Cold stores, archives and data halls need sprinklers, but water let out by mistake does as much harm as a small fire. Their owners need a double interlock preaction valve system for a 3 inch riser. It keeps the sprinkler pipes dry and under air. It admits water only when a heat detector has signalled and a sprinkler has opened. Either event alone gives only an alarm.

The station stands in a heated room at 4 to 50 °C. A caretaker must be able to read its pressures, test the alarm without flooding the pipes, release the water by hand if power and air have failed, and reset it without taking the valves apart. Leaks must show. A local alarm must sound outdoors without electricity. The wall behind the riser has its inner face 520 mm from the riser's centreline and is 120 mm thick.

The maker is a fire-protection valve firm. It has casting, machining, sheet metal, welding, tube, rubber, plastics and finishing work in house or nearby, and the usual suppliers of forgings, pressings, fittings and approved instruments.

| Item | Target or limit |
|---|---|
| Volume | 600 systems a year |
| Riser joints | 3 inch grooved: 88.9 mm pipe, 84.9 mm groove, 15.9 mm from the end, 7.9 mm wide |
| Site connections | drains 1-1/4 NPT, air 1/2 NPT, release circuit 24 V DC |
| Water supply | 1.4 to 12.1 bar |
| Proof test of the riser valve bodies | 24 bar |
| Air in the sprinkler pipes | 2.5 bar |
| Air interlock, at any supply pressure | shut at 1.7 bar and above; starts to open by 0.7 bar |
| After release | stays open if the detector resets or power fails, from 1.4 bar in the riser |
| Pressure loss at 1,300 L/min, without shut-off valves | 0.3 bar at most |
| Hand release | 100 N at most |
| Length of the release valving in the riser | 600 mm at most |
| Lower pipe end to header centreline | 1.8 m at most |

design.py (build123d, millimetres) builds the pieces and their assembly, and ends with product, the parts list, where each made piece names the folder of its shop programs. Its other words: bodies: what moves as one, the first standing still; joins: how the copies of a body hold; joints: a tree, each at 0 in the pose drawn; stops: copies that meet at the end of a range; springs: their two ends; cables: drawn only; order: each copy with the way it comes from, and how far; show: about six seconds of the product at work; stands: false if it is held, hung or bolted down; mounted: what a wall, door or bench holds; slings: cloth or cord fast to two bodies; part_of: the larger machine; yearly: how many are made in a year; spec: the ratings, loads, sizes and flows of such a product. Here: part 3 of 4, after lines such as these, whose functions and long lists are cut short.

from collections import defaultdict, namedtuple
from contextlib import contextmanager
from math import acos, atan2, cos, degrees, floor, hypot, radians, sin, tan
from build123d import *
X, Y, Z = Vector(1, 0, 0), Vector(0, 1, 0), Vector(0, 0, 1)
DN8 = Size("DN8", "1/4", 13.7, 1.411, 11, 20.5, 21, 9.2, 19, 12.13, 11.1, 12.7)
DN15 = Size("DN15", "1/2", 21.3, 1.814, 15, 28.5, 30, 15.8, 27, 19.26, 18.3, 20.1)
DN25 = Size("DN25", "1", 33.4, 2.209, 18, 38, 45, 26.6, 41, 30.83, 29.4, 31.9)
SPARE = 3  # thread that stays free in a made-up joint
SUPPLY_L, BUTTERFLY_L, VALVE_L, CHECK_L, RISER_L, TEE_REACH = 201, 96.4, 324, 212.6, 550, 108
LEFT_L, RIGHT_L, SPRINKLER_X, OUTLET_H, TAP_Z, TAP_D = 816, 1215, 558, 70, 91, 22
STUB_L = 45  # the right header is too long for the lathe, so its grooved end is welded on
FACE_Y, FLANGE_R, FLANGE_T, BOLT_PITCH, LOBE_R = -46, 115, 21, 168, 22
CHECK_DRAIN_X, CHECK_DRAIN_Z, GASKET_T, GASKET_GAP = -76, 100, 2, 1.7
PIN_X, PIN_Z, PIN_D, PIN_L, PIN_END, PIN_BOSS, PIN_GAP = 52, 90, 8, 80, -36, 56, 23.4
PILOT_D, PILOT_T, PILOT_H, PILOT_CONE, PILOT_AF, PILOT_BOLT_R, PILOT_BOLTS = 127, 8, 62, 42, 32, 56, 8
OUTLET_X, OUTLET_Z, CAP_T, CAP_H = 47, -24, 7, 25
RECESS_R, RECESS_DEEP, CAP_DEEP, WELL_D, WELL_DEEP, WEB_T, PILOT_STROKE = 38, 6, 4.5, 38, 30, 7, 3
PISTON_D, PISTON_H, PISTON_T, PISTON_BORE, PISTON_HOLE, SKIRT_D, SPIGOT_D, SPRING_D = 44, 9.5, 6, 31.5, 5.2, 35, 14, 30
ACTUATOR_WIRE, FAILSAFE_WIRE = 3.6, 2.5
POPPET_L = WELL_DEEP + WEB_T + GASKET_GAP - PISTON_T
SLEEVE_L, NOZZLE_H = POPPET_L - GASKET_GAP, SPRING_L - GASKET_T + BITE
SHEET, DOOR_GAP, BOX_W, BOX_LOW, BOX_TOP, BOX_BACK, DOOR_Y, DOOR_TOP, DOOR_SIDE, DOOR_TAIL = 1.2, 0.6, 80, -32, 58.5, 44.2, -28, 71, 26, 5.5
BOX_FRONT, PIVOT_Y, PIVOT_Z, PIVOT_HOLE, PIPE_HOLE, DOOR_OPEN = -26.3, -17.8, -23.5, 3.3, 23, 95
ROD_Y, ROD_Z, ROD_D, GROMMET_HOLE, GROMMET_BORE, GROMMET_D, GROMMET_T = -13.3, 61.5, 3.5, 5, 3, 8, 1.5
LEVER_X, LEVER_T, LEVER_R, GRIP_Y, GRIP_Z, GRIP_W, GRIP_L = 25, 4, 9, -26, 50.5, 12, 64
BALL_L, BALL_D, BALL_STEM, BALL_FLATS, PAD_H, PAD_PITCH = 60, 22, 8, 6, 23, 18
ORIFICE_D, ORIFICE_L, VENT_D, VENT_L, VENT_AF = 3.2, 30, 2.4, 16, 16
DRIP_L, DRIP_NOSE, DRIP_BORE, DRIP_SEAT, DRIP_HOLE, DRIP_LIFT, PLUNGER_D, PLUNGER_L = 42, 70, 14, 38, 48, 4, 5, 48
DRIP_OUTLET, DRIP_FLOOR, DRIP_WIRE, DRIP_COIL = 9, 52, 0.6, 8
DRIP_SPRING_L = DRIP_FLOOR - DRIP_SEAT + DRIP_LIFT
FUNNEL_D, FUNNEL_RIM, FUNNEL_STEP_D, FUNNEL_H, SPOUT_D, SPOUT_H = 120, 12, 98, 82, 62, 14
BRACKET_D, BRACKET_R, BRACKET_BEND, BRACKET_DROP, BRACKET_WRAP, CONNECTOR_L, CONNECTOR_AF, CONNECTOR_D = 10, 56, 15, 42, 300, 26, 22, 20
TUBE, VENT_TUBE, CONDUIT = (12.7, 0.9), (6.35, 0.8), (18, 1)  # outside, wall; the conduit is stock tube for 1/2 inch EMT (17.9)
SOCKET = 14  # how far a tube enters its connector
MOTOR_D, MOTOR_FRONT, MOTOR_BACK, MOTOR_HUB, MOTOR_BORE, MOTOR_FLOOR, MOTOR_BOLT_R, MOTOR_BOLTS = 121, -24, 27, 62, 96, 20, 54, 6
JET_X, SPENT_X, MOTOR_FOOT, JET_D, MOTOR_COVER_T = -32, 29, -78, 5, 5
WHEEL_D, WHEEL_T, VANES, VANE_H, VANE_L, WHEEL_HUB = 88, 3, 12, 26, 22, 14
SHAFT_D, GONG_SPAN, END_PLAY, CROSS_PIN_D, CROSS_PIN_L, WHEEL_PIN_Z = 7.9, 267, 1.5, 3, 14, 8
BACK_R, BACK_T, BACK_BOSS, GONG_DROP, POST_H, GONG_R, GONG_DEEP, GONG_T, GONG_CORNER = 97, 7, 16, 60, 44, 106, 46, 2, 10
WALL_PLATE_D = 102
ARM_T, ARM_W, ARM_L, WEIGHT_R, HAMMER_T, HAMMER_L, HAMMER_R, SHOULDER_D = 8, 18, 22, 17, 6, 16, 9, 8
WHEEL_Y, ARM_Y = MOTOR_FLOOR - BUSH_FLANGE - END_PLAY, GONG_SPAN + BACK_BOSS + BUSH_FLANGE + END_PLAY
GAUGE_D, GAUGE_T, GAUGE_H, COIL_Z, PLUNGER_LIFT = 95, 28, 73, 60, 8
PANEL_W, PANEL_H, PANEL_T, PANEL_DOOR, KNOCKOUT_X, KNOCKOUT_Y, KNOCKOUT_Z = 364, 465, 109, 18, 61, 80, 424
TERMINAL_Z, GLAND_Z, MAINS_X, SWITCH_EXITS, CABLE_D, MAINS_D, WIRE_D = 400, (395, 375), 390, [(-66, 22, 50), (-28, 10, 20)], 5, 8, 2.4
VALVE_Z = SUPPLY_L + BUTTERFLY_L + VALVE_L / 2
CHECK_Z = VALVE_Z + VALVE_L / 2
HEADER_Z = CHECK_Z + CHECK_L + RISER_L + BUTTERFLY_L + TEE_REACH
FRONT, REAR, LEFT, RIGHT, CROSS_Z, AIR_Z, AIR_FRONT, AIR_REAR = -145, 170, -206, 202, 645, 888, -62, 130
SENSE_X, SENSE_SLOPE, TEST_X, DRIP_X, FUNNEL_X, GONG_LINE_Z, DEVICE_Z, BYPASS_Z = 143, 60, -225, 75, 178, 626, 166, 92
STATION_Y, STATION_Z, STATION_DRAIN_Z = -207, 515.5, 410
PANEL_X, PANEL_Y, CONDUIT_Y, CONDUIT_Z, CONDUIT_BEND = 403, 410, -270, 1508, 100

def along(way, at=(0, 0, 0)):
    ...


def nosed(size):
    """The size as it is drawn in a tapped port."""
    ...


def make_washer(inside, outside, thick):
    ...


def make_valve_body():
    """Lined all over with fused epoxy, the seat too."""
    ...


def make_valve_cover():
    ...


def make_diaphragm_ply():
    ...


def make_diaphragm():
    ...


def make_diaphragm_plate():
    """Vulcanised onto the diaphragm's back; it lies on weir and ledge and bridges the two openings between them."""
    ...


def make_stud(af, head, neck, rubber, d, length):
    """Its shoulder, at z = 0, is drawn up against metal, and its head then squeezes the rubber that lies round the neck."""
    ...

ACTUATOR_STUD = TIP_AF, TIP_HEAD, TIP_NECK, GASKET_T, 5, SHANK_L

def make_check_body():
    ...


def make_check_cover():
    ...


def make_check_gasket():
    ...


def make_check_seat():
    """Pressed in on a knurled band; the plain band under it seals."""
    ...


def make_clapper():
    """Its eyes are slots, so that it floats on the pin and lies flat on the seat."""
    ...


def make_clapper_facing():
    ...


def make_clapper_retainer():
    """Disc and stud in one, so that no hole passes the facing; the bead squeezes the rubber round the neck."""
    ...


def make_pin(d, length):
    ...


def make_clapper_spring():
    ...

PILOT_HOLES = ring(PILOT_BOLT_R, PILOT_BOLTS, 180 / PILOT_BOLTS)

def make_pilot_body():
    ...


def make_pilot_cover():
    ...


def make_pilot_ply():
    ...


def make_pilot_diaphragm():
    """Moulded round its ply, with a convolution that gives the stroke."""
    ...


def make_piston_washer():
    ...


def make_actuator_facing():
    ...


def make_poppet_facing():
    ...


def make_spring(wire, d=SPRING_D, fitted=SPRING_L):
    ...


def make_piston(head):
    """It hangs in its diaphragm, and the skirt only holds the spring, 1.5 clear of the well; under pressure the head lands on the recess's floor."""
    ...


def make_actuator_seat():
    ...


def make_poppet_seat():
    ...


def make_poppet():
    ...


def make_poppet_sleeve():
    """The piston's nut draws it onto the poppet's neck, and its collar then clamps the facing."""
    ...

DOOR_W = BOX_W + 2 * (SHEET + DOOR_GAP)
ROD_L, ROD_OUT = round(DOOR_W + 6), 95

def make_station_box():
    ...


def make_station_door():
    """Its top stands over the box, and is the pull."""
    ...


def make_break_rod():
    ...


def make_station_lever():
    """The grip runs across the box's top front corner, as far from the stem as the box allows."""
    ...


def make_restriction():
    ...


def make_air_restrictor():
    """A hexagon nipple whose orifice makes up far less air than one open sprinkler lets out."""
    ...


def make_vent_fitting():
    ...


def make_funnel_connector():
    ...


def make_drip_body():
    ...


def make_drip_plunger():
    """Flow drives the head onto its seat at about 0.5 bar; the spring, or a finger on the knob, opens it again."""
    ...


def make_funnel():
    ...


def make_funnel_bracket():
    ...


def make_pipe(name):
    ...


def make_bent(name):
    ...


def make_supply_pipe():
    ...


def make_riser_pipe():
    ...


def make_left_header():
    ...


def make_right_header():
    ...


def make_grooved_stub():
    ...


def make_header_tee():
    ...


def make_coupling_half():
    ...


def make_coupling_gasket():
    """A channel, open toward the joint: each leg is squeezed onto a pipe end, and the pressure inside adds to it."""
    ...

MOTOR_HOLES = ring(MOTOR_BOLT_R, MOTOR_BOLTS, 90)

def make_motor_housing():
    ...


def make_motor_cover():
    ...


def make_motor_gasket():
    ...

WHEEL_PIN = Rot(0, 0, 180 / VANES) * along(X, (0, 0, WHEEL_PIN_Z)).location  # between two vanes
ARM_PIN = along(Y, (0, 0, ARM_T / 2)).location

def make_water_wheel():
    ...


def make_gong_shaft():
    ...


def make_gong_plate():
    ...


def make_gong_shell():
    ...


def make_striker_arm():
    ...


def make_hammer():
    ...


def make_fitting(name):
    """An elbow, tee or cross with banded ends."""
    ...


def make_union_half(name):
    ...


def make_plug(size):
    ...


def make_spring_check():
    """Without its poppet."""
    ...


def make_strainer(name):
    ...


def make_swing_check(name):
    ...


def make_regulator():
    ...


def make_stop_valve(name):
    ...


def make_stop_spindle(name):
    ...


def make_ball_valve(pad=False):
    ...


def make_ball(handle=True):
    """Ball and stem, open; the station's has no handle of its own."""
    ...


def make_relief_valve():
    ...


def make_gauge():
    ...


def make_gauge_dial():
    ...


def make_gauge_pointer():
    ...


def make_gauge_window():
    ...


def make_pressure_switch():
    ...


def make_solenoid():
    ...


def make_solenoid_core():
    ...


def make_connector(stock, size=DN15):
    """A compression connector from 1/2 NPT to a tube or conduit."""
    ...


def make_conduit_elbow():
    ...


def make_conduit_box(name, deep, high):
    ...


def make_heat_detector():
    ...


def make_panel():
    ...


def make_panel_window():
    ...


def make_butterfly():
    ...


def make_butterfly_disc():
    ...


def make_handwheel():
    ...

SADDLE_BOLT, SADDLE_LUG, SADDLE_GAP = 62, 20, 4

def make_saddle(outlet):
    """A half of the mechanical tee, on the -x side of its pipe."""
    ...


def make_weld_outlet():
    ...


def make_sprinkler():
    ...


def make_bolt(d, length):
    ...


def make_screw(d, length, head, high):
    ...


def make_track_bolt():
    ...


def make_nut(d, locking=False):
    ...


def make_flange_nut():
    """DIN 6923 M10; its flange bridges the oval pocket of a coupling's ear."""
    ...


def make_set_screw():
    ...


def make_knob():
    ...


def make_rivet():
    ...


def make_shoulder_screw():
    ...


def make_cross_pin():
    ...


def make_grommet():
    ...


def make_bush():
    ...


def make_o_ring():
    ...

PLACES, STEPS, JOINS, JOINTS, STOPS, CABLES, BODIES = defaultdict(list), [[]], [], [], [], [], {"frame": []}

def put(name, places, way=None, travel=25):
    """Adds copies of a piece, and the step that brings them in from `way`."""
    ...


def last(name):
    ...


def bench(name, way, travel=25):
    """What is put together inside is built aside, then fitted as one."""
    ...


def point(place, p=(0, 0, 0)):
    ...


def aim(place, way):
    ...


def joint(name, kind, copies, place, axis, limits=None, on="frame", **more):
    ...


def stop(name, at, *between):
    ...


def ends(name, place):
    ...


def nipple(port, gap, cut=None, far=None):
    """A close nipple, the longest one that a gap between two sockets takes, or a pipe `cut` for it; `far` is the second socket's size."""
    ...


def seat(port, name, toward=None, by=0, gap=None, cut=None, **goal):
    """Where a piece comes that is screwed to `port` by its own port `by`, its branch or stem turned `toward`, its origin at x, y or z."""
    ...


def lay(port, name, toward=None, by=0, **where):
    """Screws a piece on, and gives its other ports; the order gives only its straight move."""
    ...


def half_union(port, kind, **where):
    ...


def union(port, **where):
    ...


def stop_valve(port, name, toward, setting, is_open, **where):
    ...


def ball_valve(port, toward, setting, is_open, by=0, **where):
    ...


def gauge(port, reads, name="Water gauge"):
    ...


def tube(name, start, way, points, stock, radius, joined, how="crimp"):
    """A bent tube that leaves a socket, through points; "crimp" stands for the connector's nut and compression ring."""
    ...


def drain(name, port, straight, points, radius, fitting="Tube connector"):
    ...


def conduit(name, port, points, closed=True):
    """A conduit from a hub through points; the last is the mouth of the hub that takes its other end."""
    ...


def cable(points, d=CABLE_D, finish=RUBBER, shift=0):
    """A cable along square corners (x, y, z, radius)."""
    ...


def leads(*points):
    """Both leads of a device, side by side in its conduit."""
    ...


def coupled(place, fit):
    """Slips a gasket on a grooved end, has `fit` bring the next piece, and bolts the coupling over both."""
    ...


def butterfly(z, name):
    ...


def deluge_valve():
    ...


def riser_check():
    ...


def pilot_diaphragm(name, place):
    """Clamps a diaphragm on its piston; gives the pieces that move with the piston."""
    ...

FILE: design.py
def pilot(port, name, outlet, **where):
    """The actuator or the fail-safe valve; gives its side outlet and its top port."""
    place = seat(port, "Pilot body", outlet, **where)
    at, actuator = lambda z, x=0, y=0: place * Pos(x, y, z), name == "actuator"
    with bench(name, Z):
        body, = put("Pilot body", place)
        nozzle, = put("Actuator seat" if actuator else "Poppet seat", at(-WELL_DEEP), Z, 40)
        JOINS.append([nozzle, body, "glue"])  # screwed in, with thread sealant
        spring, = put(f"{name.capitalize()} spring", at(-WELL_DEEP), Z, 35)
        if actuator:
            with bench("actuator piston", Z, 30):
                moving = put("Piston", place) + put("Actuator facing", at(-PISTON_T - GASKET_T), -Z) + put("Actuator stud", at(-PISTON_T), -Z)
                moving += pilot_diaphragm(name, place)
        else:
            with bench("poppet", -Z, 80):
                moving = put("Poppet", at(-PISTON_T - POPPET_L)) + put("Poppet facing", at(-PISTON_T - POPPET_L), Z, 55)
                moving += put("Poppet sleeve", at(-PISTON_T - SLEEVE_L), Z, 55)
            moving += put("Fail-safe piston", place, Z) + pilot_diaphragm(name, place)
        cap, = put("Pilot cover", at(GASKET_GAP), Z)
        put("Pilot bolt", [at(GASKET_GAP + CAP_T, *p) for p in PILOT_HOLES], Z, 30)
        put("Nut M6", [at(-PILOT_T, *p) * Rot(180, 0, 0) for p in PILOT_HOLES], -Z, 15)
    joint(name, "slide", moving, place, Z if actuator else -Z, [0, PILOT_STROKE], holds_by="load")
    stop(name, 0, *((last("Piston"), body) if actuator else (last("Poppet facing"), nozzle)))  # the body takes the actuator's load, and its facing is squeezed by 0.4 only
    stop(name, PILOT_STROKE, *((last("Piston washer"), cap) if actuator else (last("Fail-safe piston"), body)))
    SPRINGS.append({"copy": spring, "from": ["frame", point(at(-WELL_DEEP))], "to": [name, point(at(-PISTON_T))]})
    return ends("Pilot body", place)[1], ends("Pilot cover", at(GASKET_GAP))[0]

def manual_station(port, **where):
    place = seat(port, "Station valve", X, **where)
    here = Pos(point(place))
    with bench("manual station", port.way):
        body, ball = put("Station valve", place)
        PLACES["Station ball"][-1] = place * Rot(0, 0, 90)
        moving = [ball] + put("Station lever", here * Pos(LEVER_X, 0, 0), X) + put("Locknut M6", here * along(X, X * (LEVER_X + LEVER_T)).location, X)
        pads = [Z * (side * PAD_PITCH / 2) for side in (-1, 1)]
        put("Spacer", [here * along(Y, p + Y * PAD_H).location for p in pads], Y)
        put("Station box", here, Y, 80)
        put("Station screw", [here * along(Y, p + Y * BOX_BACK).location for p in pads], Y)
        door = put("Station door", here, -Y)
        for way in (X, -X):
            put("Door rivet", here * along(way, way * (DOOR_W / 2 + 0.15) + Vector(0, PIVOT_Y, PIVOT_Z)).location, way)
            door = door + put("Rod grommet", here * along(way, way * (DOOR_W - SHEET) / 2 + Vector(0, ROD_Y, ROD_Z)).location, way)  # grips the break rod
            JOINS.append([door[-1], door[0], "snap"])
        pin = put("Break rod", here * along(X, (-ROD_L / 2, ROD_Y, ROD_Z)).location, X, ROD_OUT)
    joint("door", "hinge", door, here * Pos(0, PIVOT_Y, PIVOT_Z), X, [0, DOOR_OPEN], holds_by="hand", after={"break rod": ROD_OUT})
    joint("break rod", "slide", pin, here * Pos(0, ROD_Y, ROD_Z), X, [0, ROD_OUT], on="door", loose=True)
    stop("door", DOOR_OPEN, "Station door-1", "Station box-1")
    joint("lever", "hinge", moving, here, X, [0, 90], holds_by=[body, ball], after={"break rod": ROD_OUT, "door": DOOR_OPEN})
    return ends("Station valve", place)[1]


def cross_pin(place, hub):
    pin = put("Cross pin", place, aim(place, Z), 60)
    JOINS.extend([*pin, other, "press"] for other in (hub, "Gong shaft-1"))
    return pin


def water_motor(port, **where):
    """The gong and its motor; gives the port of the spent water."""
    place = seat(port, "Motor housing", X, **where)
    at = lambda y, way=Y, x=0, z=0: place * Plane((x, y, z), X, way).location
    arm = ARM_Y + ARM_T
    with bench("water motor gong", port.way):
        put("Motor housing", place)
        JOINS.append([*put("Bush", at(MOTOR_FLOOR, -Y), -Y, 60), "Motor housing-1", "press"])
        lay(ends("Motor housing", place)[2], "Gong plate", Z, y=point(place).Y + GONG_SPAN)
        JOINS.append([*put("Bush", at(GONG_SPAN + BACK_BOSS), Y), "Gong plate-1", "press"])
        with bench("water wheel", -Y, 340):
            moving = put("Gong shaft", at(WHEEL_Y - WHEEL_HUB)) + put("Water wheel", at(WHEEL_Y, -Y), -Y)
            moving += cross_pin(at(WHEEL_Y, -Y) * WHEEL_PIN, "Water wheel-1")
        with bench("striker", Y):
            moving += put("Striker arm", at(ARM_Y))
            hammer = put("Hammer", at(arm + 0.5, x=ARM_L) * Rot(0, 0, 90), Y)
            moving += put("Hammer pivot", at(arm, x=ARM_L), Y)
        moving += cross_pin(at(ARM_Y) * ARM_PIN, "Striker arm-1")
        put("Gong shell", at(GONG_SPAN + POST_H, -Y, z=-GONG_DROP), Y, 60)
        put("Gong bolt", at(GONG_SPAN + POST_H + GONG_T, z=-GONG_DROP), Y)
        JOINS.extend([*pair, "glue"] for pair in (("Hammer pivot-1", "Striker arm-1"), ("Gong bolt-1", "Gong plate-1")))  # threadlocker
        put("Motor gasket", at(MOTOR_FRONT + (GASKET_T - GASKET_GAP) / 2, -Y), -Y)
        put("Motor cover", at(MOTOR_FRONT - GASKET_GAP, -Y), -Y)
        put("Motor screw", [at(MOTOR_FRONT - GASKET_GAP - MOTOR_COVER_T, -Y, *p) for p in MOTOR_HOLES], -Y)
    joint("gong", "hinge", moving, place, Y, holds_by="load")
    joint("hammer", "hinge", hammer, at(arm, x=ARM_L), Z, on="gong", slack=True)
    return ends("Motor housing", place)[1]


# ---------------------------------------------------------------- the installation, in the order of assembly

SPRINGS, SLINGS = [], []
put("Supply pipe", Plane((0, 0, SUPPLY_L), -X, -Z).location)
put("Saddle tee", Pos(0, 0, TAP_Z), -X, 60)
put("Saddle strap", Pos(0, 0, TAP_Z) * Rot(0, 0, 180), X, 60)
for name, way, travel in (("Saddle bolt", -X, 65), ("Nut M10", X, 25)):
    put(name, [along(way, way * SADDLE_LUG + Vector(0, y, TAP_Z)).location for y in (-SADDLE_BOLT, SADDLE_BOLT)], way, travel)
top = CHECK_Z + CHECK_L + RISER_L
coupled(Pos(0, 0, SUPPLY_L), lambda: butterfly(SUPPLY_L, "main valve"))
coupled(Pos(0, 0, SUPPLY_L + BUTTERFLY_L), deluge_valve)
coupled(Pos(0, 0, CHECK_Z), riser_check)
coupled(Pos(0, 0, CHECK_Z + CHECK_L), lambda: put("Riser pipe", Pos(0, 0, CHECK_Z + CHECK_L), Z))
coupled(Pos(0, 0, top), lambda: butterfly(top, "system valve"))
coupled(Pos(0, 0, top + BUTTERFLY_L), lambda: put("Header tee", Pos(0, 0, HEADER_Z), Z))
for name, way in (("Left header", -X), ("Right header", X)):
    place = Plane(way * TEE_REACH + Z * HEADER_Z, Z, way).location

    def header():
        with bench(name.lower(), way):
            pipe, = put(name, place * Pos(0, 0, STUB_L * (way == X)))
            JOINS.append([*put("Weld outlet", Pos(way * SPRINKLER_X + Z * HEADER_Z), Z), pipe, "weld"])  # fillet weld all round
            if way == X:
                JOINS.append([*put("Grooved stub", place, -way), pipe, "weld"])  # butt weld, ground flush
    coupled(place * Rot(0, 0, 180 if way == X else 0), header)
    lay(ends("Weld outlet", PLACES["Weld outlet"][-1])[0], "Sprinkler", X)
    PLACES["Sprinkler bulb"][-1] *= Pos(0, 0, 6)
supply_port, sense_port, alarm_port, drain_port = ends("Valve body", PLACES["Valve body"][0])

# Main drain
p = lay(drain_port, "Elbow DN32", -X, y=REAR)
stop_valve(p, "Drain valve", Y, "main drain", False, x=-108)

# Alarm line, with the automatic drain
to_check, to_drip = lay(union(alarm_port, y=105), "Tee DN20", X, by=2, y=REAR)
to_drain, to_funnel = lay(lay(to_drip, "Reducing elbow", -Z, x=DRIP_X), "Tee DN15", X, z=456)[::-1]
lay(to_funnel, "Funnel connector", Y)
foot = point(PLACES["Funnel connector"][0], Z * (CONNECTOR_L - SOCKET))
FUNNEL_Z = foot.Z - BRACKET_DROP + BRACKET_D / 2 + FUNNEL_RIM
place = seat(to_drain, "Drip valve body", -Z)
with bench("automatic drain", X):
    put("Drip valve body", place)
    put("Drip spring", place * Pos(0, 0, DRIP_SEAT - DRIP_LIFT), -X, 75)
    plunger = put("Drip plunger", place * Pos(0, 0, DRIP_SEAT - DRIP_LIFT), -X, 110) + put("Drip knob", place * Pos(0, 0, DRIP_NOSE), X)
JOINS.append([*plunger, "glue"])  # threadlocker, with the lift set
joint("drip", "slide", plunger, place, Z, [0, DRIP_LIFT], holds_by="load")
SPRINGS.append({"copy": "Drip spring-1", "from": ["frame", point(place, Z * DRIP_FLOOR)], "to": ["drip", point(place, Z * (DRIP_SEAT - DRIP_LIFT))]})
stop("drip", 0, "Drip knob-1", "Drip valve body-1")
stop("drip", DRIP_LIFT, "Drip plunger-1", "Drip valve body-1")
to_test, up = lay(lay(to_check, "Swing check DN20", Z, x=-76), "Alarm tee", Z, x=-157)
to_gong, p = lay(up, "Alarm tee", X, by=2, z=GONG_LINE_Z)
vent, up = lay(p, "Gauge tee", Z, x=-56)
lay(up, "Waterflow switch", -X)
lay(vent, "Vent fitting")
start = point(PLACES["Vent fitting"][0], Z * (VENT_L - 10))
tube("Vent tube", start, X, [(75, REAR, GONG_LINE_Z), (150, 200, 490), (158, 192, FUNNEL_Z - 12)], VENT_TUBE, 60, "Vent fitting-1", "solder")

# Alarm test line and supply gauge
slope = (Y + Z).normalized()
half_union(supply_port, "tail", x=-158)
p = ball_valve(lay(to_test, "Elbow DN15", -slope, x=TEST_X), -X, "alarm test", False, by=1, y=100)
with bench("supply gauge tee", -slope):
    to_union, to_gauge = lay(p, "Gauge tee", -X, by=2, y=0)
    half_union(to_union, "head", x=-158)
gauge(stop_valve(lay(to_gauge, "Elbow DN8", Z, x=-276), "Gauge valve", -Y, "supply gauge valve", True, z=412), "supply gauge")

# Diaphragm chamber supply
p = lay(lay(ends("Saddle tee", PLACES["Saddle tee"][0])[0], "Elbow DN15", -Y, x=LEFT), "Elbow DN15", Z, y=FRONT)
half_union(ball_valve(p, -Y, "chamber supply", True, by=1, z=506, cut="Chamber supply pipe"), "head", z=584)
p = union(lay(ends("Valve cover", PLACES["Valve cover"][0])[0], "Elbow DN15", Z, y=FRONT), z=584)
up, to_release, p = lay(p, "Cross", X, z=CROSS_Z)
p = lay(lay(lay(p, "Restriction"), "Spring check"), "Strainer DN15", -Z, by=1)
with bench("chamber supply elbow", -X):
    half_union(lay(p, "Elbow DN15", -Z, x=LEFT), "tail", z=584)

# Fail-safe valve and its sensing line
failsafe_outlet, p = pilot(up, "fail-safe", X, z=748)
slope = Vector(0, -cos(radians(SENSE_SLOPE)), sin(radians(SENSE_SLOPE)))
drain("Fail-safe tube", failsafe_outlet, 55, [(116, -72, 650), (124, 40, 638), (150, 140, 520), (166, 146, FUNNEL_Z - 12)], 28, "Port connector")  # passes under the check's cover
half_union(lay(sense_port, "Elbow DN15", slope, x=SENSE_X), "head", y=-116)
p = lay(p, "Elbow DN15", X, z=sense_port.at.Z - FRONT * tan(radians(SENSE_SLOPE)))
with bench("sensing elbow", X):
    half_union(lay(p, "Elbow DN15", -slope, x=SENSE_X), "tail", y=-116)

# Manual station and chamber gauge
to_station, to_solenoid = lay(to_release, "Tee DN15", Y, by=2, x=RIGHT)
down, up = lay(to_station, "Gauge tee", Z, by=2, y=STATION_Y)
gauge(up, "chamber gauge")
drain("Station tube", lay(manual_station(down, z=STATION_Z), "Elbow DN15", Y, z=STATION_DRAIN_Z), 50, [(190, 142, 414), (188, 150, FUNNEL_Z - 14)], 20)

# System drain and air supply
p, up = lay(ends("Check body", PLACES["Check body"][0])[0], "Drain tee", Z, x=-157)
stop_valve(p, "Drain valve", Y, "system drain", False, x=-262)
up, rear, front = lay(up, "Cross", Y, z=AIR_Z)
lay(up, "Pressure switch", X)
p = lay(lay(union(rear, y=75), "Elbow DN15", X, y=AIR_REAR), "Swing check DN15", Z, by=1, x=-85)
p, up = lay(stop_valve(p, "Globe valve", Z, "air supply", True, x=-14), "Bypass tee", Z, x=53)
lay(up, "Relief valve")
p = lay(lay(lay(p, "Elbow DN15", -Z, x=311), "Elbow DN15", Y, z=DEVICE_Z, cut="Air drop pipe"), "Elbow DN15", X, y=435)

# Air maintenance device
p, down = lay(union(p, x=379), "Bypass tee", -Z, x=431)
half_union(lay(lay(lay(down, "Elbow DN8", X, z=BYPASS_Z), "Air restrictor"), "Regulator", -Z), "head", x=545)
p, up = lay(p, "Bypass tee", Z, x=496)
lay(up, "Plug DN8")
p, down = lay(stop_valve(p, "Globe valve", Z, "quick fill", False, x=603), "Bypass tee", -Z, x=670)
nipple(union(p, x=734), 310, "Air supply pipe")
with bench("regulator feed", -Z):
    p = stop_valve(down, "Angle valve", -X, "regulator feed", True, z=BYPASS_Z)
    half_union(lay(p, "Strainer DN8", -Z, x=602), "tail", x=545)

# Solenoid valve and actuator, in series
p = lay(union(to_solenoid, y=-62), "Elbow DN15", Z, y=0)
up, hub = lay(p, "Solenoid valve", -Y, z=719)
joint("solenoid", "slide", ["Solenoid core-1"], PLACES["Solenoid valve"][0], Z, [0, PLUNGER_LIFT], holds_by="load")  # its coil lifts it and its own spring shuts it
actuator_outlet, up = pilot(up, "actuator", Y, z=818)
up, p = lay(up, "Gauge tee", -Y, z=AIR_Z)
gauge(stop_valve(up, "Gauge valve", X, "air gauge valve", True, z=944), "air gauge", "Air gauge")
half_union(lay(p, "Elbow DN15", -X, y=AIR_FRONT), "tail", x=-85)
with bench("pilot line elbow", -Y):
    half_union(lay(front, "Elbow DN15", X, y=AIR_FRONT), "head", x=-85)
drain("Actuator tube", lay(actuator_outlet, "Half elbow DN15", -Z, y=92), 130, [(202, 222, 590), (202, 190, FUNNEL_Z - 12)], 130)

# The funnel comes up under the tubes
with bench("funnel", -Z, 60):
    put("Funnel bracket", Pos(foot))
    JOINS.append([*put("Funnel", Pos(FUNNEL_X, REAR, FUNNEL_Z), Z, 85), "Funnel bracket-1", "rests"])
put("Set screw", along(Y, foot + Y * (BRACKET_D / 2 + 5) - Z * SOCKET / 2).location, Y)

# Water motor gong
p = lay(lay(to_gong, "Elbow DN20", Y, x=-737, cut="Gong pipe"), "Strainer DN20", -Z, y=287)
up, down = lay(p, "Alarm tee", -Z, by=2, y=399)
lay(down, "Plug DN15")
p = lay(water_motor(union(up, z=742), z=1094), "Elbow DN25", Y, z=808)
place = seat(p, "Half elbow DN25", -Z, y=682)
sleeve = STEPS[0][-1]["put"][0]
JOINS.append([*put("Wall plate", along(-Y, point(place) - Y * 32).location, Y), sleeve, "press"])  # spring fingers in its hole grip the pipe
put("Half elbow DN25", place, Y)

# Conduits, panel and detector
p = lay(hub, "Conduit elbow", Y, x=283)
knockout = PANEL_Y + KNOCKOUT_Y
p = conduit("Solenoid conduit", p, [(p.at.X, knockout, p.at.Z), (PANEL_X + 3, knockout, p.at.Z)])
p = lay(p, "Panel", Z)
JOINS.append(["Panel window-1", "Panel-1", "glue"])  # fitted in the door as sold
p = conduit("Panel conduit", p, [(p.at.X, knockout, CONDUIT_Z), (p.at.X, CONDUIT_Y + 27, CONDUIT_Z)])
left, right = lay(p, "Junction box", Z, by=2)
conduit("Right conduit", right, [(1479, CONDUIT_Y, CONDUIT_Z)], False)
left, down = lay(conduit("Detector conduit", left, [(-170.5, CONDUIT_Y, CONDUIT_Z)]), "Detector box", Z, by=1)
lay(down, "Heat detector")
conduit("Left conduit", left, [(-768, CONDUIT_Y, CONDUIT_Z)], False)

# Wiring to the panel's terminals: solenoid, detector, both pressure switches (two-core) and the mains (three-core, with earth)
# The butterfly valves' tamper switches are wired on site, and their leads are left out
floor_z, riser_x, (run_x, run_y, run_z) = point(PLACES["Panel"][0]).Z, PANEL_X + KNOCKOUT_X, point(PLACES["Conduit elbow"][0])
terminals, (detector_x, _, detector_z) = floor_z + TERMINAL_Z, point(PLACES["Heat detector"][0], Z * -(DN15.deep + SPARE))
leads((hub.at.X - DN15.deep, run_y, run_z), (run_x, run_y, run_z, 5), (run_x, knockout, run_z, CONDUIT_BEND), (PANEL_X + 35, knockout, run_z, 10), (PANEL_X + 35, knockout, terminals))
leads((detector_x, CONDUIT_Y, detector_z), (detector_x, CONDUIT_Y, CONDUIT_Z, 5), (riser_x, CONDUIT_Y, CONDUIT_Z, 5), (riser_x, knockout, CONDUIT_Z, CONDUIT_BEND), (riser_x, knockout, terminals))
alarm, low_air = (point(place, p) for place, p in zip(PLACES["Waterflow switch"] + PLACES["Pressure switch"], SWITCH_EXITS))
tied_x, tied_y, behind, under = run_x - 12, knockout + 12, AIR_REAR + 75, AIR_Z - 4
air_line = [tuple(low_air), (low_air.X, low_air.Y, under, 15), (low_air.X, behind, under, 15), (tied_x, behind, under, 15)]
for start, y, z, drop_x, gland in zip((air_line, [tuple(alarm)]), (behind, alarm.Y), (alarm.Z + 6, alarm.Z), (PANEL_X - 19, PANEL_X - 25), GLAND_Z):
    cable([*start, (tied_x, y, z, 12), (tied_x, tied_y, z, 90), (drop_x, tied_y, z, 10), (drop_x, tied_y, floor_z + gland, 10), (PANEL_X + 20, tied_y, floor_z + gland)])
cable([(PANEL_X + 100, knockout, terminals - 15), (PANEL_X + MAINS_X, knockout, terminals - 15, 15), (PANEL_X + MAINS_X, knockout + 90, terminals - 15)], MAINS_D)


def copies(name, shape):
    return [place * shape for place in PLACES[name]]


if __name__ == "__main__":
    assembly = Compound(children=[
        *copies("Valve body", make_valve_body()),  # Valve body
        *copies("Valve cover", make_valve_cover()),  # Valve cover
        *copies("Check body", make_check_body()),  # Check body
        *copies("Coupling half", make_coupling_half()),  # Coupling half
        *copies("Header tee", make_header_tee()),  # Header tee
        *copies("Funnel", make_funnel()),  # Funnel
        *copies("Diaphragm ply", make_diaphragm_ply()),  # Diaphragm ply
        *copies("Diaphragm", make_diaphragm()),  # Diaphragm
        *copies("Check gasket", make_check_gasket()),  # Check gasket
        *copies("Clapper facing", make_clapper_facing()),  # Clapper facing

        *copies("Pilot ply", make_pilot_ply()),  # Pilot ply
        *copies("Pilot diaphragm", make_pilot_diaphragm()),  # Pilot diaphragm
        *copies("Actuator facing", make_actuator_facing()),  # Actuator facing
        *copies("Poppet facing", make_poppet_facing()),  # Poppet facing
        *copies("Coupling gasket", make_coupling_gasket()),  # Coupling gasket
        *copies("Motor gasket", make_motor_gasket()),  # Motor gasket

        *copies("Diaphragm plate", make_diaphragm_plate()),  # Diaphragm plate
        *copies("Clapper", make_clapper()),  # Clapper
        *copies("Hinge pin", make_pin(PIN_D - 0.1, PIN_L)),  # Hinge pin
        *copies("Actuator spring", make_spring(ACTUATOR_WIRE)),  # Actuator spring
        *copies("Fail-safe spring", make_spring(FAILSAFE_WIRE)),  # Fail-safe spring
        *copies("Clapper spring", make_clapper_spring()),  # Clapper spring
        *copies("Drip spring", make_spring(DRIP_WIRE, DRIP_COIL, DRIP_SPRING_L)),  # Drip spring
        *copies("Hammer", make_hammer()),  # Hammer
        *copies("Clapper retainer", make_clapper_retainer()),  # Clapper retainer
        *copies("Actuator stud", make_stud(*ACTUATOR_STUD)),  # Actuator stud
        *copies("Check cover", make_check_cover()),  # Check cover
        *copies("Check seat", make_check_seat()),  # Check seat
        *copies("Pilot body", make_pilot_body()),  # Pilot body
        *copies("Pilot cover", make_pilot_cover()),  # Pilot cover
        *copies("Piston", make_piston(RECESS_DEEP)),  # Piston
        *copies("Fail-safe piston", make_piston(RECESS_DEEP - PILOT_STROKE)),  # Fail-safe piston
        *copies("Piston washer", make_piston_washer()),  # Piston washer
        *copies("Actuator seat", make_actuator_seat()),  # Actuator seat
        *copies("Poppet seat", make_poppet_seat()),  # Poppet seat
        *copies("Poppet", make_poppet()),  # Poppet
        *copies("Poppet sleeve", make_poppet_sleeve()),  # Poppet sleeve
        *copies("Station box", make_station_box()),  # Station box
        *copies("Station door", make_station_door()),  # Station door
        *copies("Station lever", make_station_lever()),  # Station lever
        *copies("Break rod", make_break_rod()),  # Break rod
        *copies("Restriction", make_restriction()),  # Restriction
        *copies("Air restrictor", make_air_restrictor()),  # Air restrictor
        *copies("Vent fitting", make_vent_fitting()),  # Vent fitting
        *copies("Funnel connector", make_funnel_connector()),  # Funnel connector
        *copies("Drip valve body", make_drip_body()),  # Drip valve body
        *copies("Drip plunger", make_drip_plunger()),  # Drip plunger
        *copies("Funnel bracket", make_funnel_bracket()),  # Funnel bracket
        *copies("Supply pipe", make_supply_pipe()),  # Supply pipe
        *copies("Riser pipe", make_riser_pipe()),  # Riser pipe
        *copies("Left header", make_left_header()),  # Left header
        *copies("Right header", make_right_header()),  # Right header
        *copies("Grooved stub", make_grooved_stub()),  # Grooved stub
        *copies("Motor housing", make_motor_housing()),  # Motor housing
        *copies("Motor cover", make_motor_cover()),  # Motor cover
        *copies("Water wheel", make_water_wheel()),  # Water wheel
        *copies("Gong shaft", make_gong_shaft()),  # Gong shaft
        *copies("Gong plate", make_gong_plate()),  # Gong plate
        *copies("Gong shell", make_gong_shell()),  # Gong shell
        *copies("Striker arm", make_striker_arm()),  # Striker arm
        *copies("Vent tube", make_bent("Vent tube")),  # Vent tube
        *copies("Chamber supply pipe", make_pipe("Chamber supply pipe")),  # Chamber supply pipe
        *copies("Fail-safe tube", make_bent("Fail-safe tube")),  # Fail-safe tube
        *copies("Station tube", make_bent("Station tube")),  # Station tube
        *copies("Air drop pipe", make_pipe("Air drop pipe")),  # Air drop pipe
        *copies("Air supply pipe", make_pipe("Air supply pipe")),  # Air supply pipe
        *copies("Actuator tube", make_bent("Actuator tube")),  # Actuator tube
        *copies("Gong pipe", make_pipe("Gong pipe")),  # Gong pipe
        *copies("Solenoid conduit", make_bent("Solenoid conduit")),  # Solenoid conduit
        *copies("Panel conduit", make_bent("Panel conduit")),  # Panel conduit
        *copies("Right conduit", make_bent("Right conduit")),  # Right conduit
        *copies("Detector conduit", make_bent("Detector conduit")),  # Detector conduit
        *copies("Left conduit", make_bent("Left conduit")),  # Left conduit
        *copies("Elbow DN8", make_fitting("Elbow DN8")),  # Elbow DN8
        *copies("Elbow DN15", make_fitting("Elbow DN15")),  # Elbow DN15
        *copies("Elbow DN20", make_fitting("Elbow DN20")),  # Elbow DN20
        *copies("Elbow DN25", make_fitting("Elbow DN25")),  # Elbow DN25
        *copies("Elbow DN32", make_fitting("Elbow DN32")),  # Elbow DN32
        *copies("Half elbow DN15", make_fitting("Half elbow DN15")),  # Half elbow DN15
        *copies("Half elbow DN25", make_fitting("Half elbow DN25")),  # Half elbow DN25
        *copies("Reducing elbow", make_fitting("Reducing elbow")),  # Reducing elbow
        *copies("Tee DN15", make_fitting("Tee DN15")),  # Tee DN15
        *copies("Tee DN20", make_fitting("Tee DN20")),  # Tee DN20
        *copies("Gauge tee", make_fitting("Gauge tee")),  # Gauge tee
        *copies("Bypass tee", make_fitting("Bypass tee")),  # Bypass tee
        *copies("Alarm tee", make_fitting("Alarm tee")),  # Alarm tee
        *copies("Drain tee", make_fitting("Drain tee")),  # Drain tee
        *copies("Cross", make_fitting("Cross")),  # Cross
        *copies("Union head DN8", make_union_half("Union head DN8")),  # Union head DN8
        *copies("Union tail DN8", make_union_half("Union tail DN8")),  # Union tail DN8
        *copies("Union head DN15", make_union_half("Union head DN15")),  # Union head DN15
        *copies("Union tail DN15", make_union_half("Union tail DN15")),  # Union tail DN15
        *copies("Union head DN20", make_union_half("Union head DN20")),  # Union head DN20
        *copies("Union tail DN20", make_union_half("Union tail DN20")),  # Union tail DN20
        *copies("Strainer DN8", make_strainer("Strainer DN8")),  # Strainer DN8
        *copies("Strainer DN15", make_strainer("Strainer DN15")),  # Strainer DN15
        *copies("Strainer DN20", make_strainer("Strainer DN20")),  # Strainer DN20
        *copies("Swing check DN15", make_swing_check("Swing check DN15")),  # Swing check DN15
        *copies("Swing check DN20", make_swing_check("Swing check DN20")),  # Swing check DN20
        *copies("Plug DN8", make_plug(DN8)),  # Plug DN8
        *copies("Plug DN15", make_plug(DN15)),  # Plug DN15
        *copies("Pin plug", make_plug(nosed(DN8))),  # Pin plug
        *copies("Spring check", make_spring_check()),  # Spring check
        *copies("Regulator", make_regulator()),  # Regulator
        *copies("Relief valve", make_relief_valve()),  # Relief valve
        *copies("Drain valve", make_stop_valve("Drain valve")),  # Drain valve
        *copies("Drain valve spindle", make_stop_spindle("Drain valve")),  # Drain valve spindle
        *copies("Globe valve", make_stop_valve("Globe valve")),  # Globe valve
        *copies("Globe valve spindle", make_stop_spindle("Globe valve")),  # Globe valve spindle
        *copies("Gauge valve", make_stop_valve("Gauge valve")),  # Gauge valve
        *copies("Gauge valve spindle", make_stop_spindle("Gauge valve")),  # Gauge valve spindle
        *copies("Angle valve", make_stop_valve("Angle valve")),  # Angle valve
        *copies("Angle valve spindle", make_stop_spindle("Angle valve")),  # Angle valve spindle
        *copies("Ball valve", make_ball_valve()),  # Ball valve
        *copies("Ball valve lever", make_ball()),  # Ball valve lever
        *copies("Station valve", make_ball_valve(pad=True)),  # Station valve
        *copies("Station ball", make_ball(handle=False)),  # Station ball
        *copies("Water gauge", make_gauge()),  # Water gauge
        *copies("Water gauge dial", make_gauge_dial()),  # Water gauge dial
        *copies("Water gauge pointer", make_gauge_pointer()),  # Water gauge pointer
        *copies("Water gauge window", make_gauge_window()),  # Water gauge window
        *copies("Air gauge", make_gauge()),  # Air gauge
        *copies("Air gauge dial", make_gauge_dial()),  # Air gauge dial
        *copies("Air gauge pointer", make_gauge_pointer()),  # Air gauge pointer
        *copies("Air gauge window", make_gauge_window()),  # Air gauge window
        *copies("Pressure switch", make_pressure_switch()),  # Pressure switch
        *copies("Waterflow switch", make_pressure_switch()),  # Waterflow switch
        *copies("Solenoid valve", make_solenoid()),  # Solenoid valve
        *copies("Solenoid core", make_solenoid_core()),  # Solenoid core
        *copies("Tube connector", make_connector(TUBE)),  # Tube connector
        *copies("Port connector", make_connector(TUBE, nosed(DN15))),  # Port connector
        *copies("Conduit connector", make_connector(CONDUIT)),  # Conduit connector
        *copies("Conduit elbow", make_conduit_elbow()),  # Conduit elbow
        *copies("Junction box", make_conduit_box("Junction box", 54, 72)),  # Junction box
        *copies("Detector box", make_conduit_box("Detector box", 68, 54)),  # Detector box
        *copies("Heat detector", make_heat_detector()),  # Heat detector
        *copies("Panel", make_panel()),  # Panel
        *copies("Panel window", make_panel_window()),  # Panel window
        *copies("Butterfly valve", make_butterfly()),  # Butterfly valve
        *copies("Butterfly disc", make_butterfly_disc()),  # Butterfly disc
        *copies("Butterfly handwheel", make_handwheel()),  # Butterfly handwheel
        *copies("Saddle tee", make_saddle(outlet=True)),  # Saddle tee
        *copies("Saddle strap", make_saddle(outlet=False)),  # Saddle strap
        *copies("Weld outlet", make_weld_outlet()),  # Weld outlet
        *copies("Sprinkler", make_sprinkler()),  # Sprinkler
        *copies("Sprinkler bulb", make_pin(5, 21)),  # Sprinkler bulb
        *copies("Wall plate", make_washer(DN25.d, WALL_PLATE_D, 3)),  # Wall plate
        *copies("Bush", make_bush()),  # Bush
        *copies("Spacer", make_washer(5.3, 10, BOX_BACK - SHEET - PAD_H)),  # Spacer
        *copies("Hammer pivot", make_shoulder_screw()),  # Hammer pivot
        *copies("Cross pin", make_cross_pin()),  # Cross pin
        *copies("Rod grommet", make_grommet()),  # Rod grommet
        *copies("Cover bolt", make_bolt(16, 35)),  # Cover bolt
        *copies("Check bolt", make_bolt(10, 25)),  # Check bolt
        *copies("Saddle bolt", make_bolt(10, 60)),  # Saddle bolt
        *copies("Pilot bolt", make_bolt(6, 25)),  # Pilot bolt
        *copies("Gong bolt", make_bolt(8, 16)),  # Gong bolt
        *copies("Coupling bolt", make_track_bolt()),  # Coupling bolt
        *copies("Coupling nut", make_flange_nut()),  # Coupling nut
        *copies("Station screw", make_screw(5, 30, 9.5, 3.7)),  # Station screw
        *copies("Nut M10", make_nut(10)),  # Nut M10
        *copies("Nut M6", make_nut(6)),  # Nut M6
        *copies("Set screw", make_set_screw()),  # Set screw
        *copies("Drip knob", make_knob()),  # Drip knob
        *copies("Door rivet", make_rivet()),  # Door rivet
        *copies("Motor screw", make_screw(5, 16, 9.5, 3.7)),  # Motor screw
        *copies("Locknut M6", make_nut(6, locking=True)),  # Locknut M6
        *copies("Locknut M5", make_nut(5, locking=True)),  # Locknut M5
        *copies("O-ring", make_o_ring()),  # O-ring
        *copies("Nipple DN8 x 22", make_pipe("Nipple DN8 x 22")),  # Nipple DN8 x 22
        *copies("Nipple DN8 x 32", make_pipe("Nipple DN8 x 32")),  # Nipple DN8 x 32
        *copies("Nipple DN8 x 44", make_pipe("Nipple DN8 x 44")),  # Nipple DN8 x 44
        *copies("Nipple DN15 x 29", make_pipe("Nipple DN15 x 29")),  # Nipple DN15 x 29
        *copies("Nipple DN15 x 32", make_pipe("Nipple DN15 x 32")),  # Nipple DN15 x 32
        *copies("Nipple DN15 x 38", make_pipe("Nipple DN15 x 38")),  # Nipple DN15 x 38
        *copies("Nipple DN15 x 44", make_pipe("Nipple DN15 x 44")),  # Nipple DN15 x 44
        *copies("Nipple DN15 x 51", make_pipe("Nipple DN15 x 51")),  # Nipple DN15 x 51
        *copies("Nipple DN15 x 64", make_pipe("Nipple DN15 x 64")),  # Nipple DN15 x 64
        *copies("Nipple DN15 x 70", make_pipe("Nipple DN15 x 70")),  # Nipple DN15 x 70
        *copies("Nipple DN15 x 76", make_pipe("Nipple DN15 x 76")),  # Nipple DN15 x 76
        *copies("Nipple DN15 x 89", make_pipe("Nipple DN15 x 89")),  # Nipple DN15 x 89
        *copies("Nipple DN15 x 95", make_pipe("Nipple DN15 x 95")),  # Nipple DN15 x 95
        *copies("Nipple DN15 x 108", make_pipe("Nipple DN15 x 108")),  # Nipple DN15 x 108
        *copies("Nipple DN15 x 114", make_pipe("Nipple DN15 x 114")),  # Nipple DN15 x 114
        *copies("Nipple DN15 x 127", make_pipe("Nipple DN15 x 127")),  # Nipple DN15 x 127
        *copies("Nipple DN15 x 171", make_pipe("Nipple DN15 x 171")),  # Nipple DN15 x 171
        *copies("Nipple DN15 x 197", make_pipe("Nipple DN15 x 197")),  # Nipple DN15 x 197
        *copies("Nipple DN15 x 229", make_pipe("Nipple DN15 x 229")),  # Nipple DN15 x 229
        *copies("Nipple DN15 x 267", make_pipe("Nipple DN15 x 267")),  # Nipple DN15 x 267
        *copies("Nipple DN15 x 273", make_pipe("Nipple DN15 x 273")),  # Nipple DN15 x 273
        *copies("Nipple DN20 x 35", make_pipe("Nipple DN20 x 35")),  # Nipple DN20 x 35
        *copies("Nipple DN20 x 38", make_pipe("Nipple DN20 x 38")),  # Nipple DN20 x 38
        *copies("Nipple DN20 x 44", make_pipe("Nipple DN20 x 44")),  # Nipple DN20 x 44
        *copies("Nipple DN20 x 57", make_pipe("Nipple DN20 x 57")),  # Nipple DN20 x 57
        *copies("Nipple DN20 x 64", make_pipe("Nipple DN20 x 64")),  # Nipple DN20 x 64
        *copies("Nipple DN20 x 76", make_pipe("Nipple DN20 x 76")),  # Nipple DN20 x 76
        *copies("Nipple DN25 x 248", make_pipe("Nipple DN25 x 248")),  # Nipple DN25 x 248
        *copies("Nipple DN32 x 51", make_pipe("Nipple DN32 x 51")),  # Nipple DN32 x 51
        *copies("Nipple DN32 x 57", make_pipe("Nipple DN32 x 57")),  # Nipple DN32 x 57
        *copies("Port nipple DN15 x 29", make_pipe("Port nipple DN15 x 29")),  # Port nipple DN15 x 29
        *copies("Port nipple DN15 x 38", make_pipe("Port nipple DN15 x 38")),  # Port nipple DN15 x 38
        *copies("Port nipple DN15 x 44", make_pipe("Port nipple DN15 x 44")),  # Port nipple DN15 x 44
        *copies("Port nipple DN15 x 51", make_pipe("Port nipple DN15 x 51")),  # Port nipple DN15 x 51
        *copies("Port nipple DN15 x 83", make_pipe("Port nipple DN15 x 83")),  # Port nipple DN15 x 83
        *copies("Port nipple DN15 x 108", make_pipe("Port nipple DN15 x 108")),  # Port nipple DN15 x 108
        *copies("Port nipple DN20 x 38", make_pipe("Port nipple DN20 x 38")),  # Port nipple DN20 x 38
        *copies("Port nipple DN20 x 286", make_pipe("Port nipple DN20 x 286")),  # Port nipple DN20 x 286
        *copies("Port nipple DN25 x 203", make_pipe("Port nipple DN25 x 203")),  # Port nipple DN25 x 203
        *copies("Port nipple DN32 x 76", make_pipe("Port nipple DN32 x 76")),  # Port nipple DN32 x 76
        *copies("Port nipple DN32 x 95", make_pipe("Port nipple DN32 x 95")),  # Port nipple DN32 x 95
        *copies("Shaft nipple DN20 x 216", make_pipe("Shaft nipple DN20 x 216")),  # Shaft nipple DN20 x 216
    ])

WATER_BAR, RELEASED = 12.1, {"solenoid": PLUNGER_LIFT, "actuator": PILOT_STROKE}
SUPPLY, IN_CHAMBER, HEADER_END = (0, 0, 10), (0, FACE_Y - 10, VALVE_Z), (10 - TEE_REACH - LEFT_L, 0, HEADER_Z)
RELEASE = (RIGHT, 0, CROSS_Z + 30), actuator_outlet.at + Vector(1, -7, 0)


def flow(start, end, clear, opened, shut):
    return {"of": "water", "bar": WATER_BAR, "in": start, "out": end, "bore": clear, "open": opened, "shut": shut}
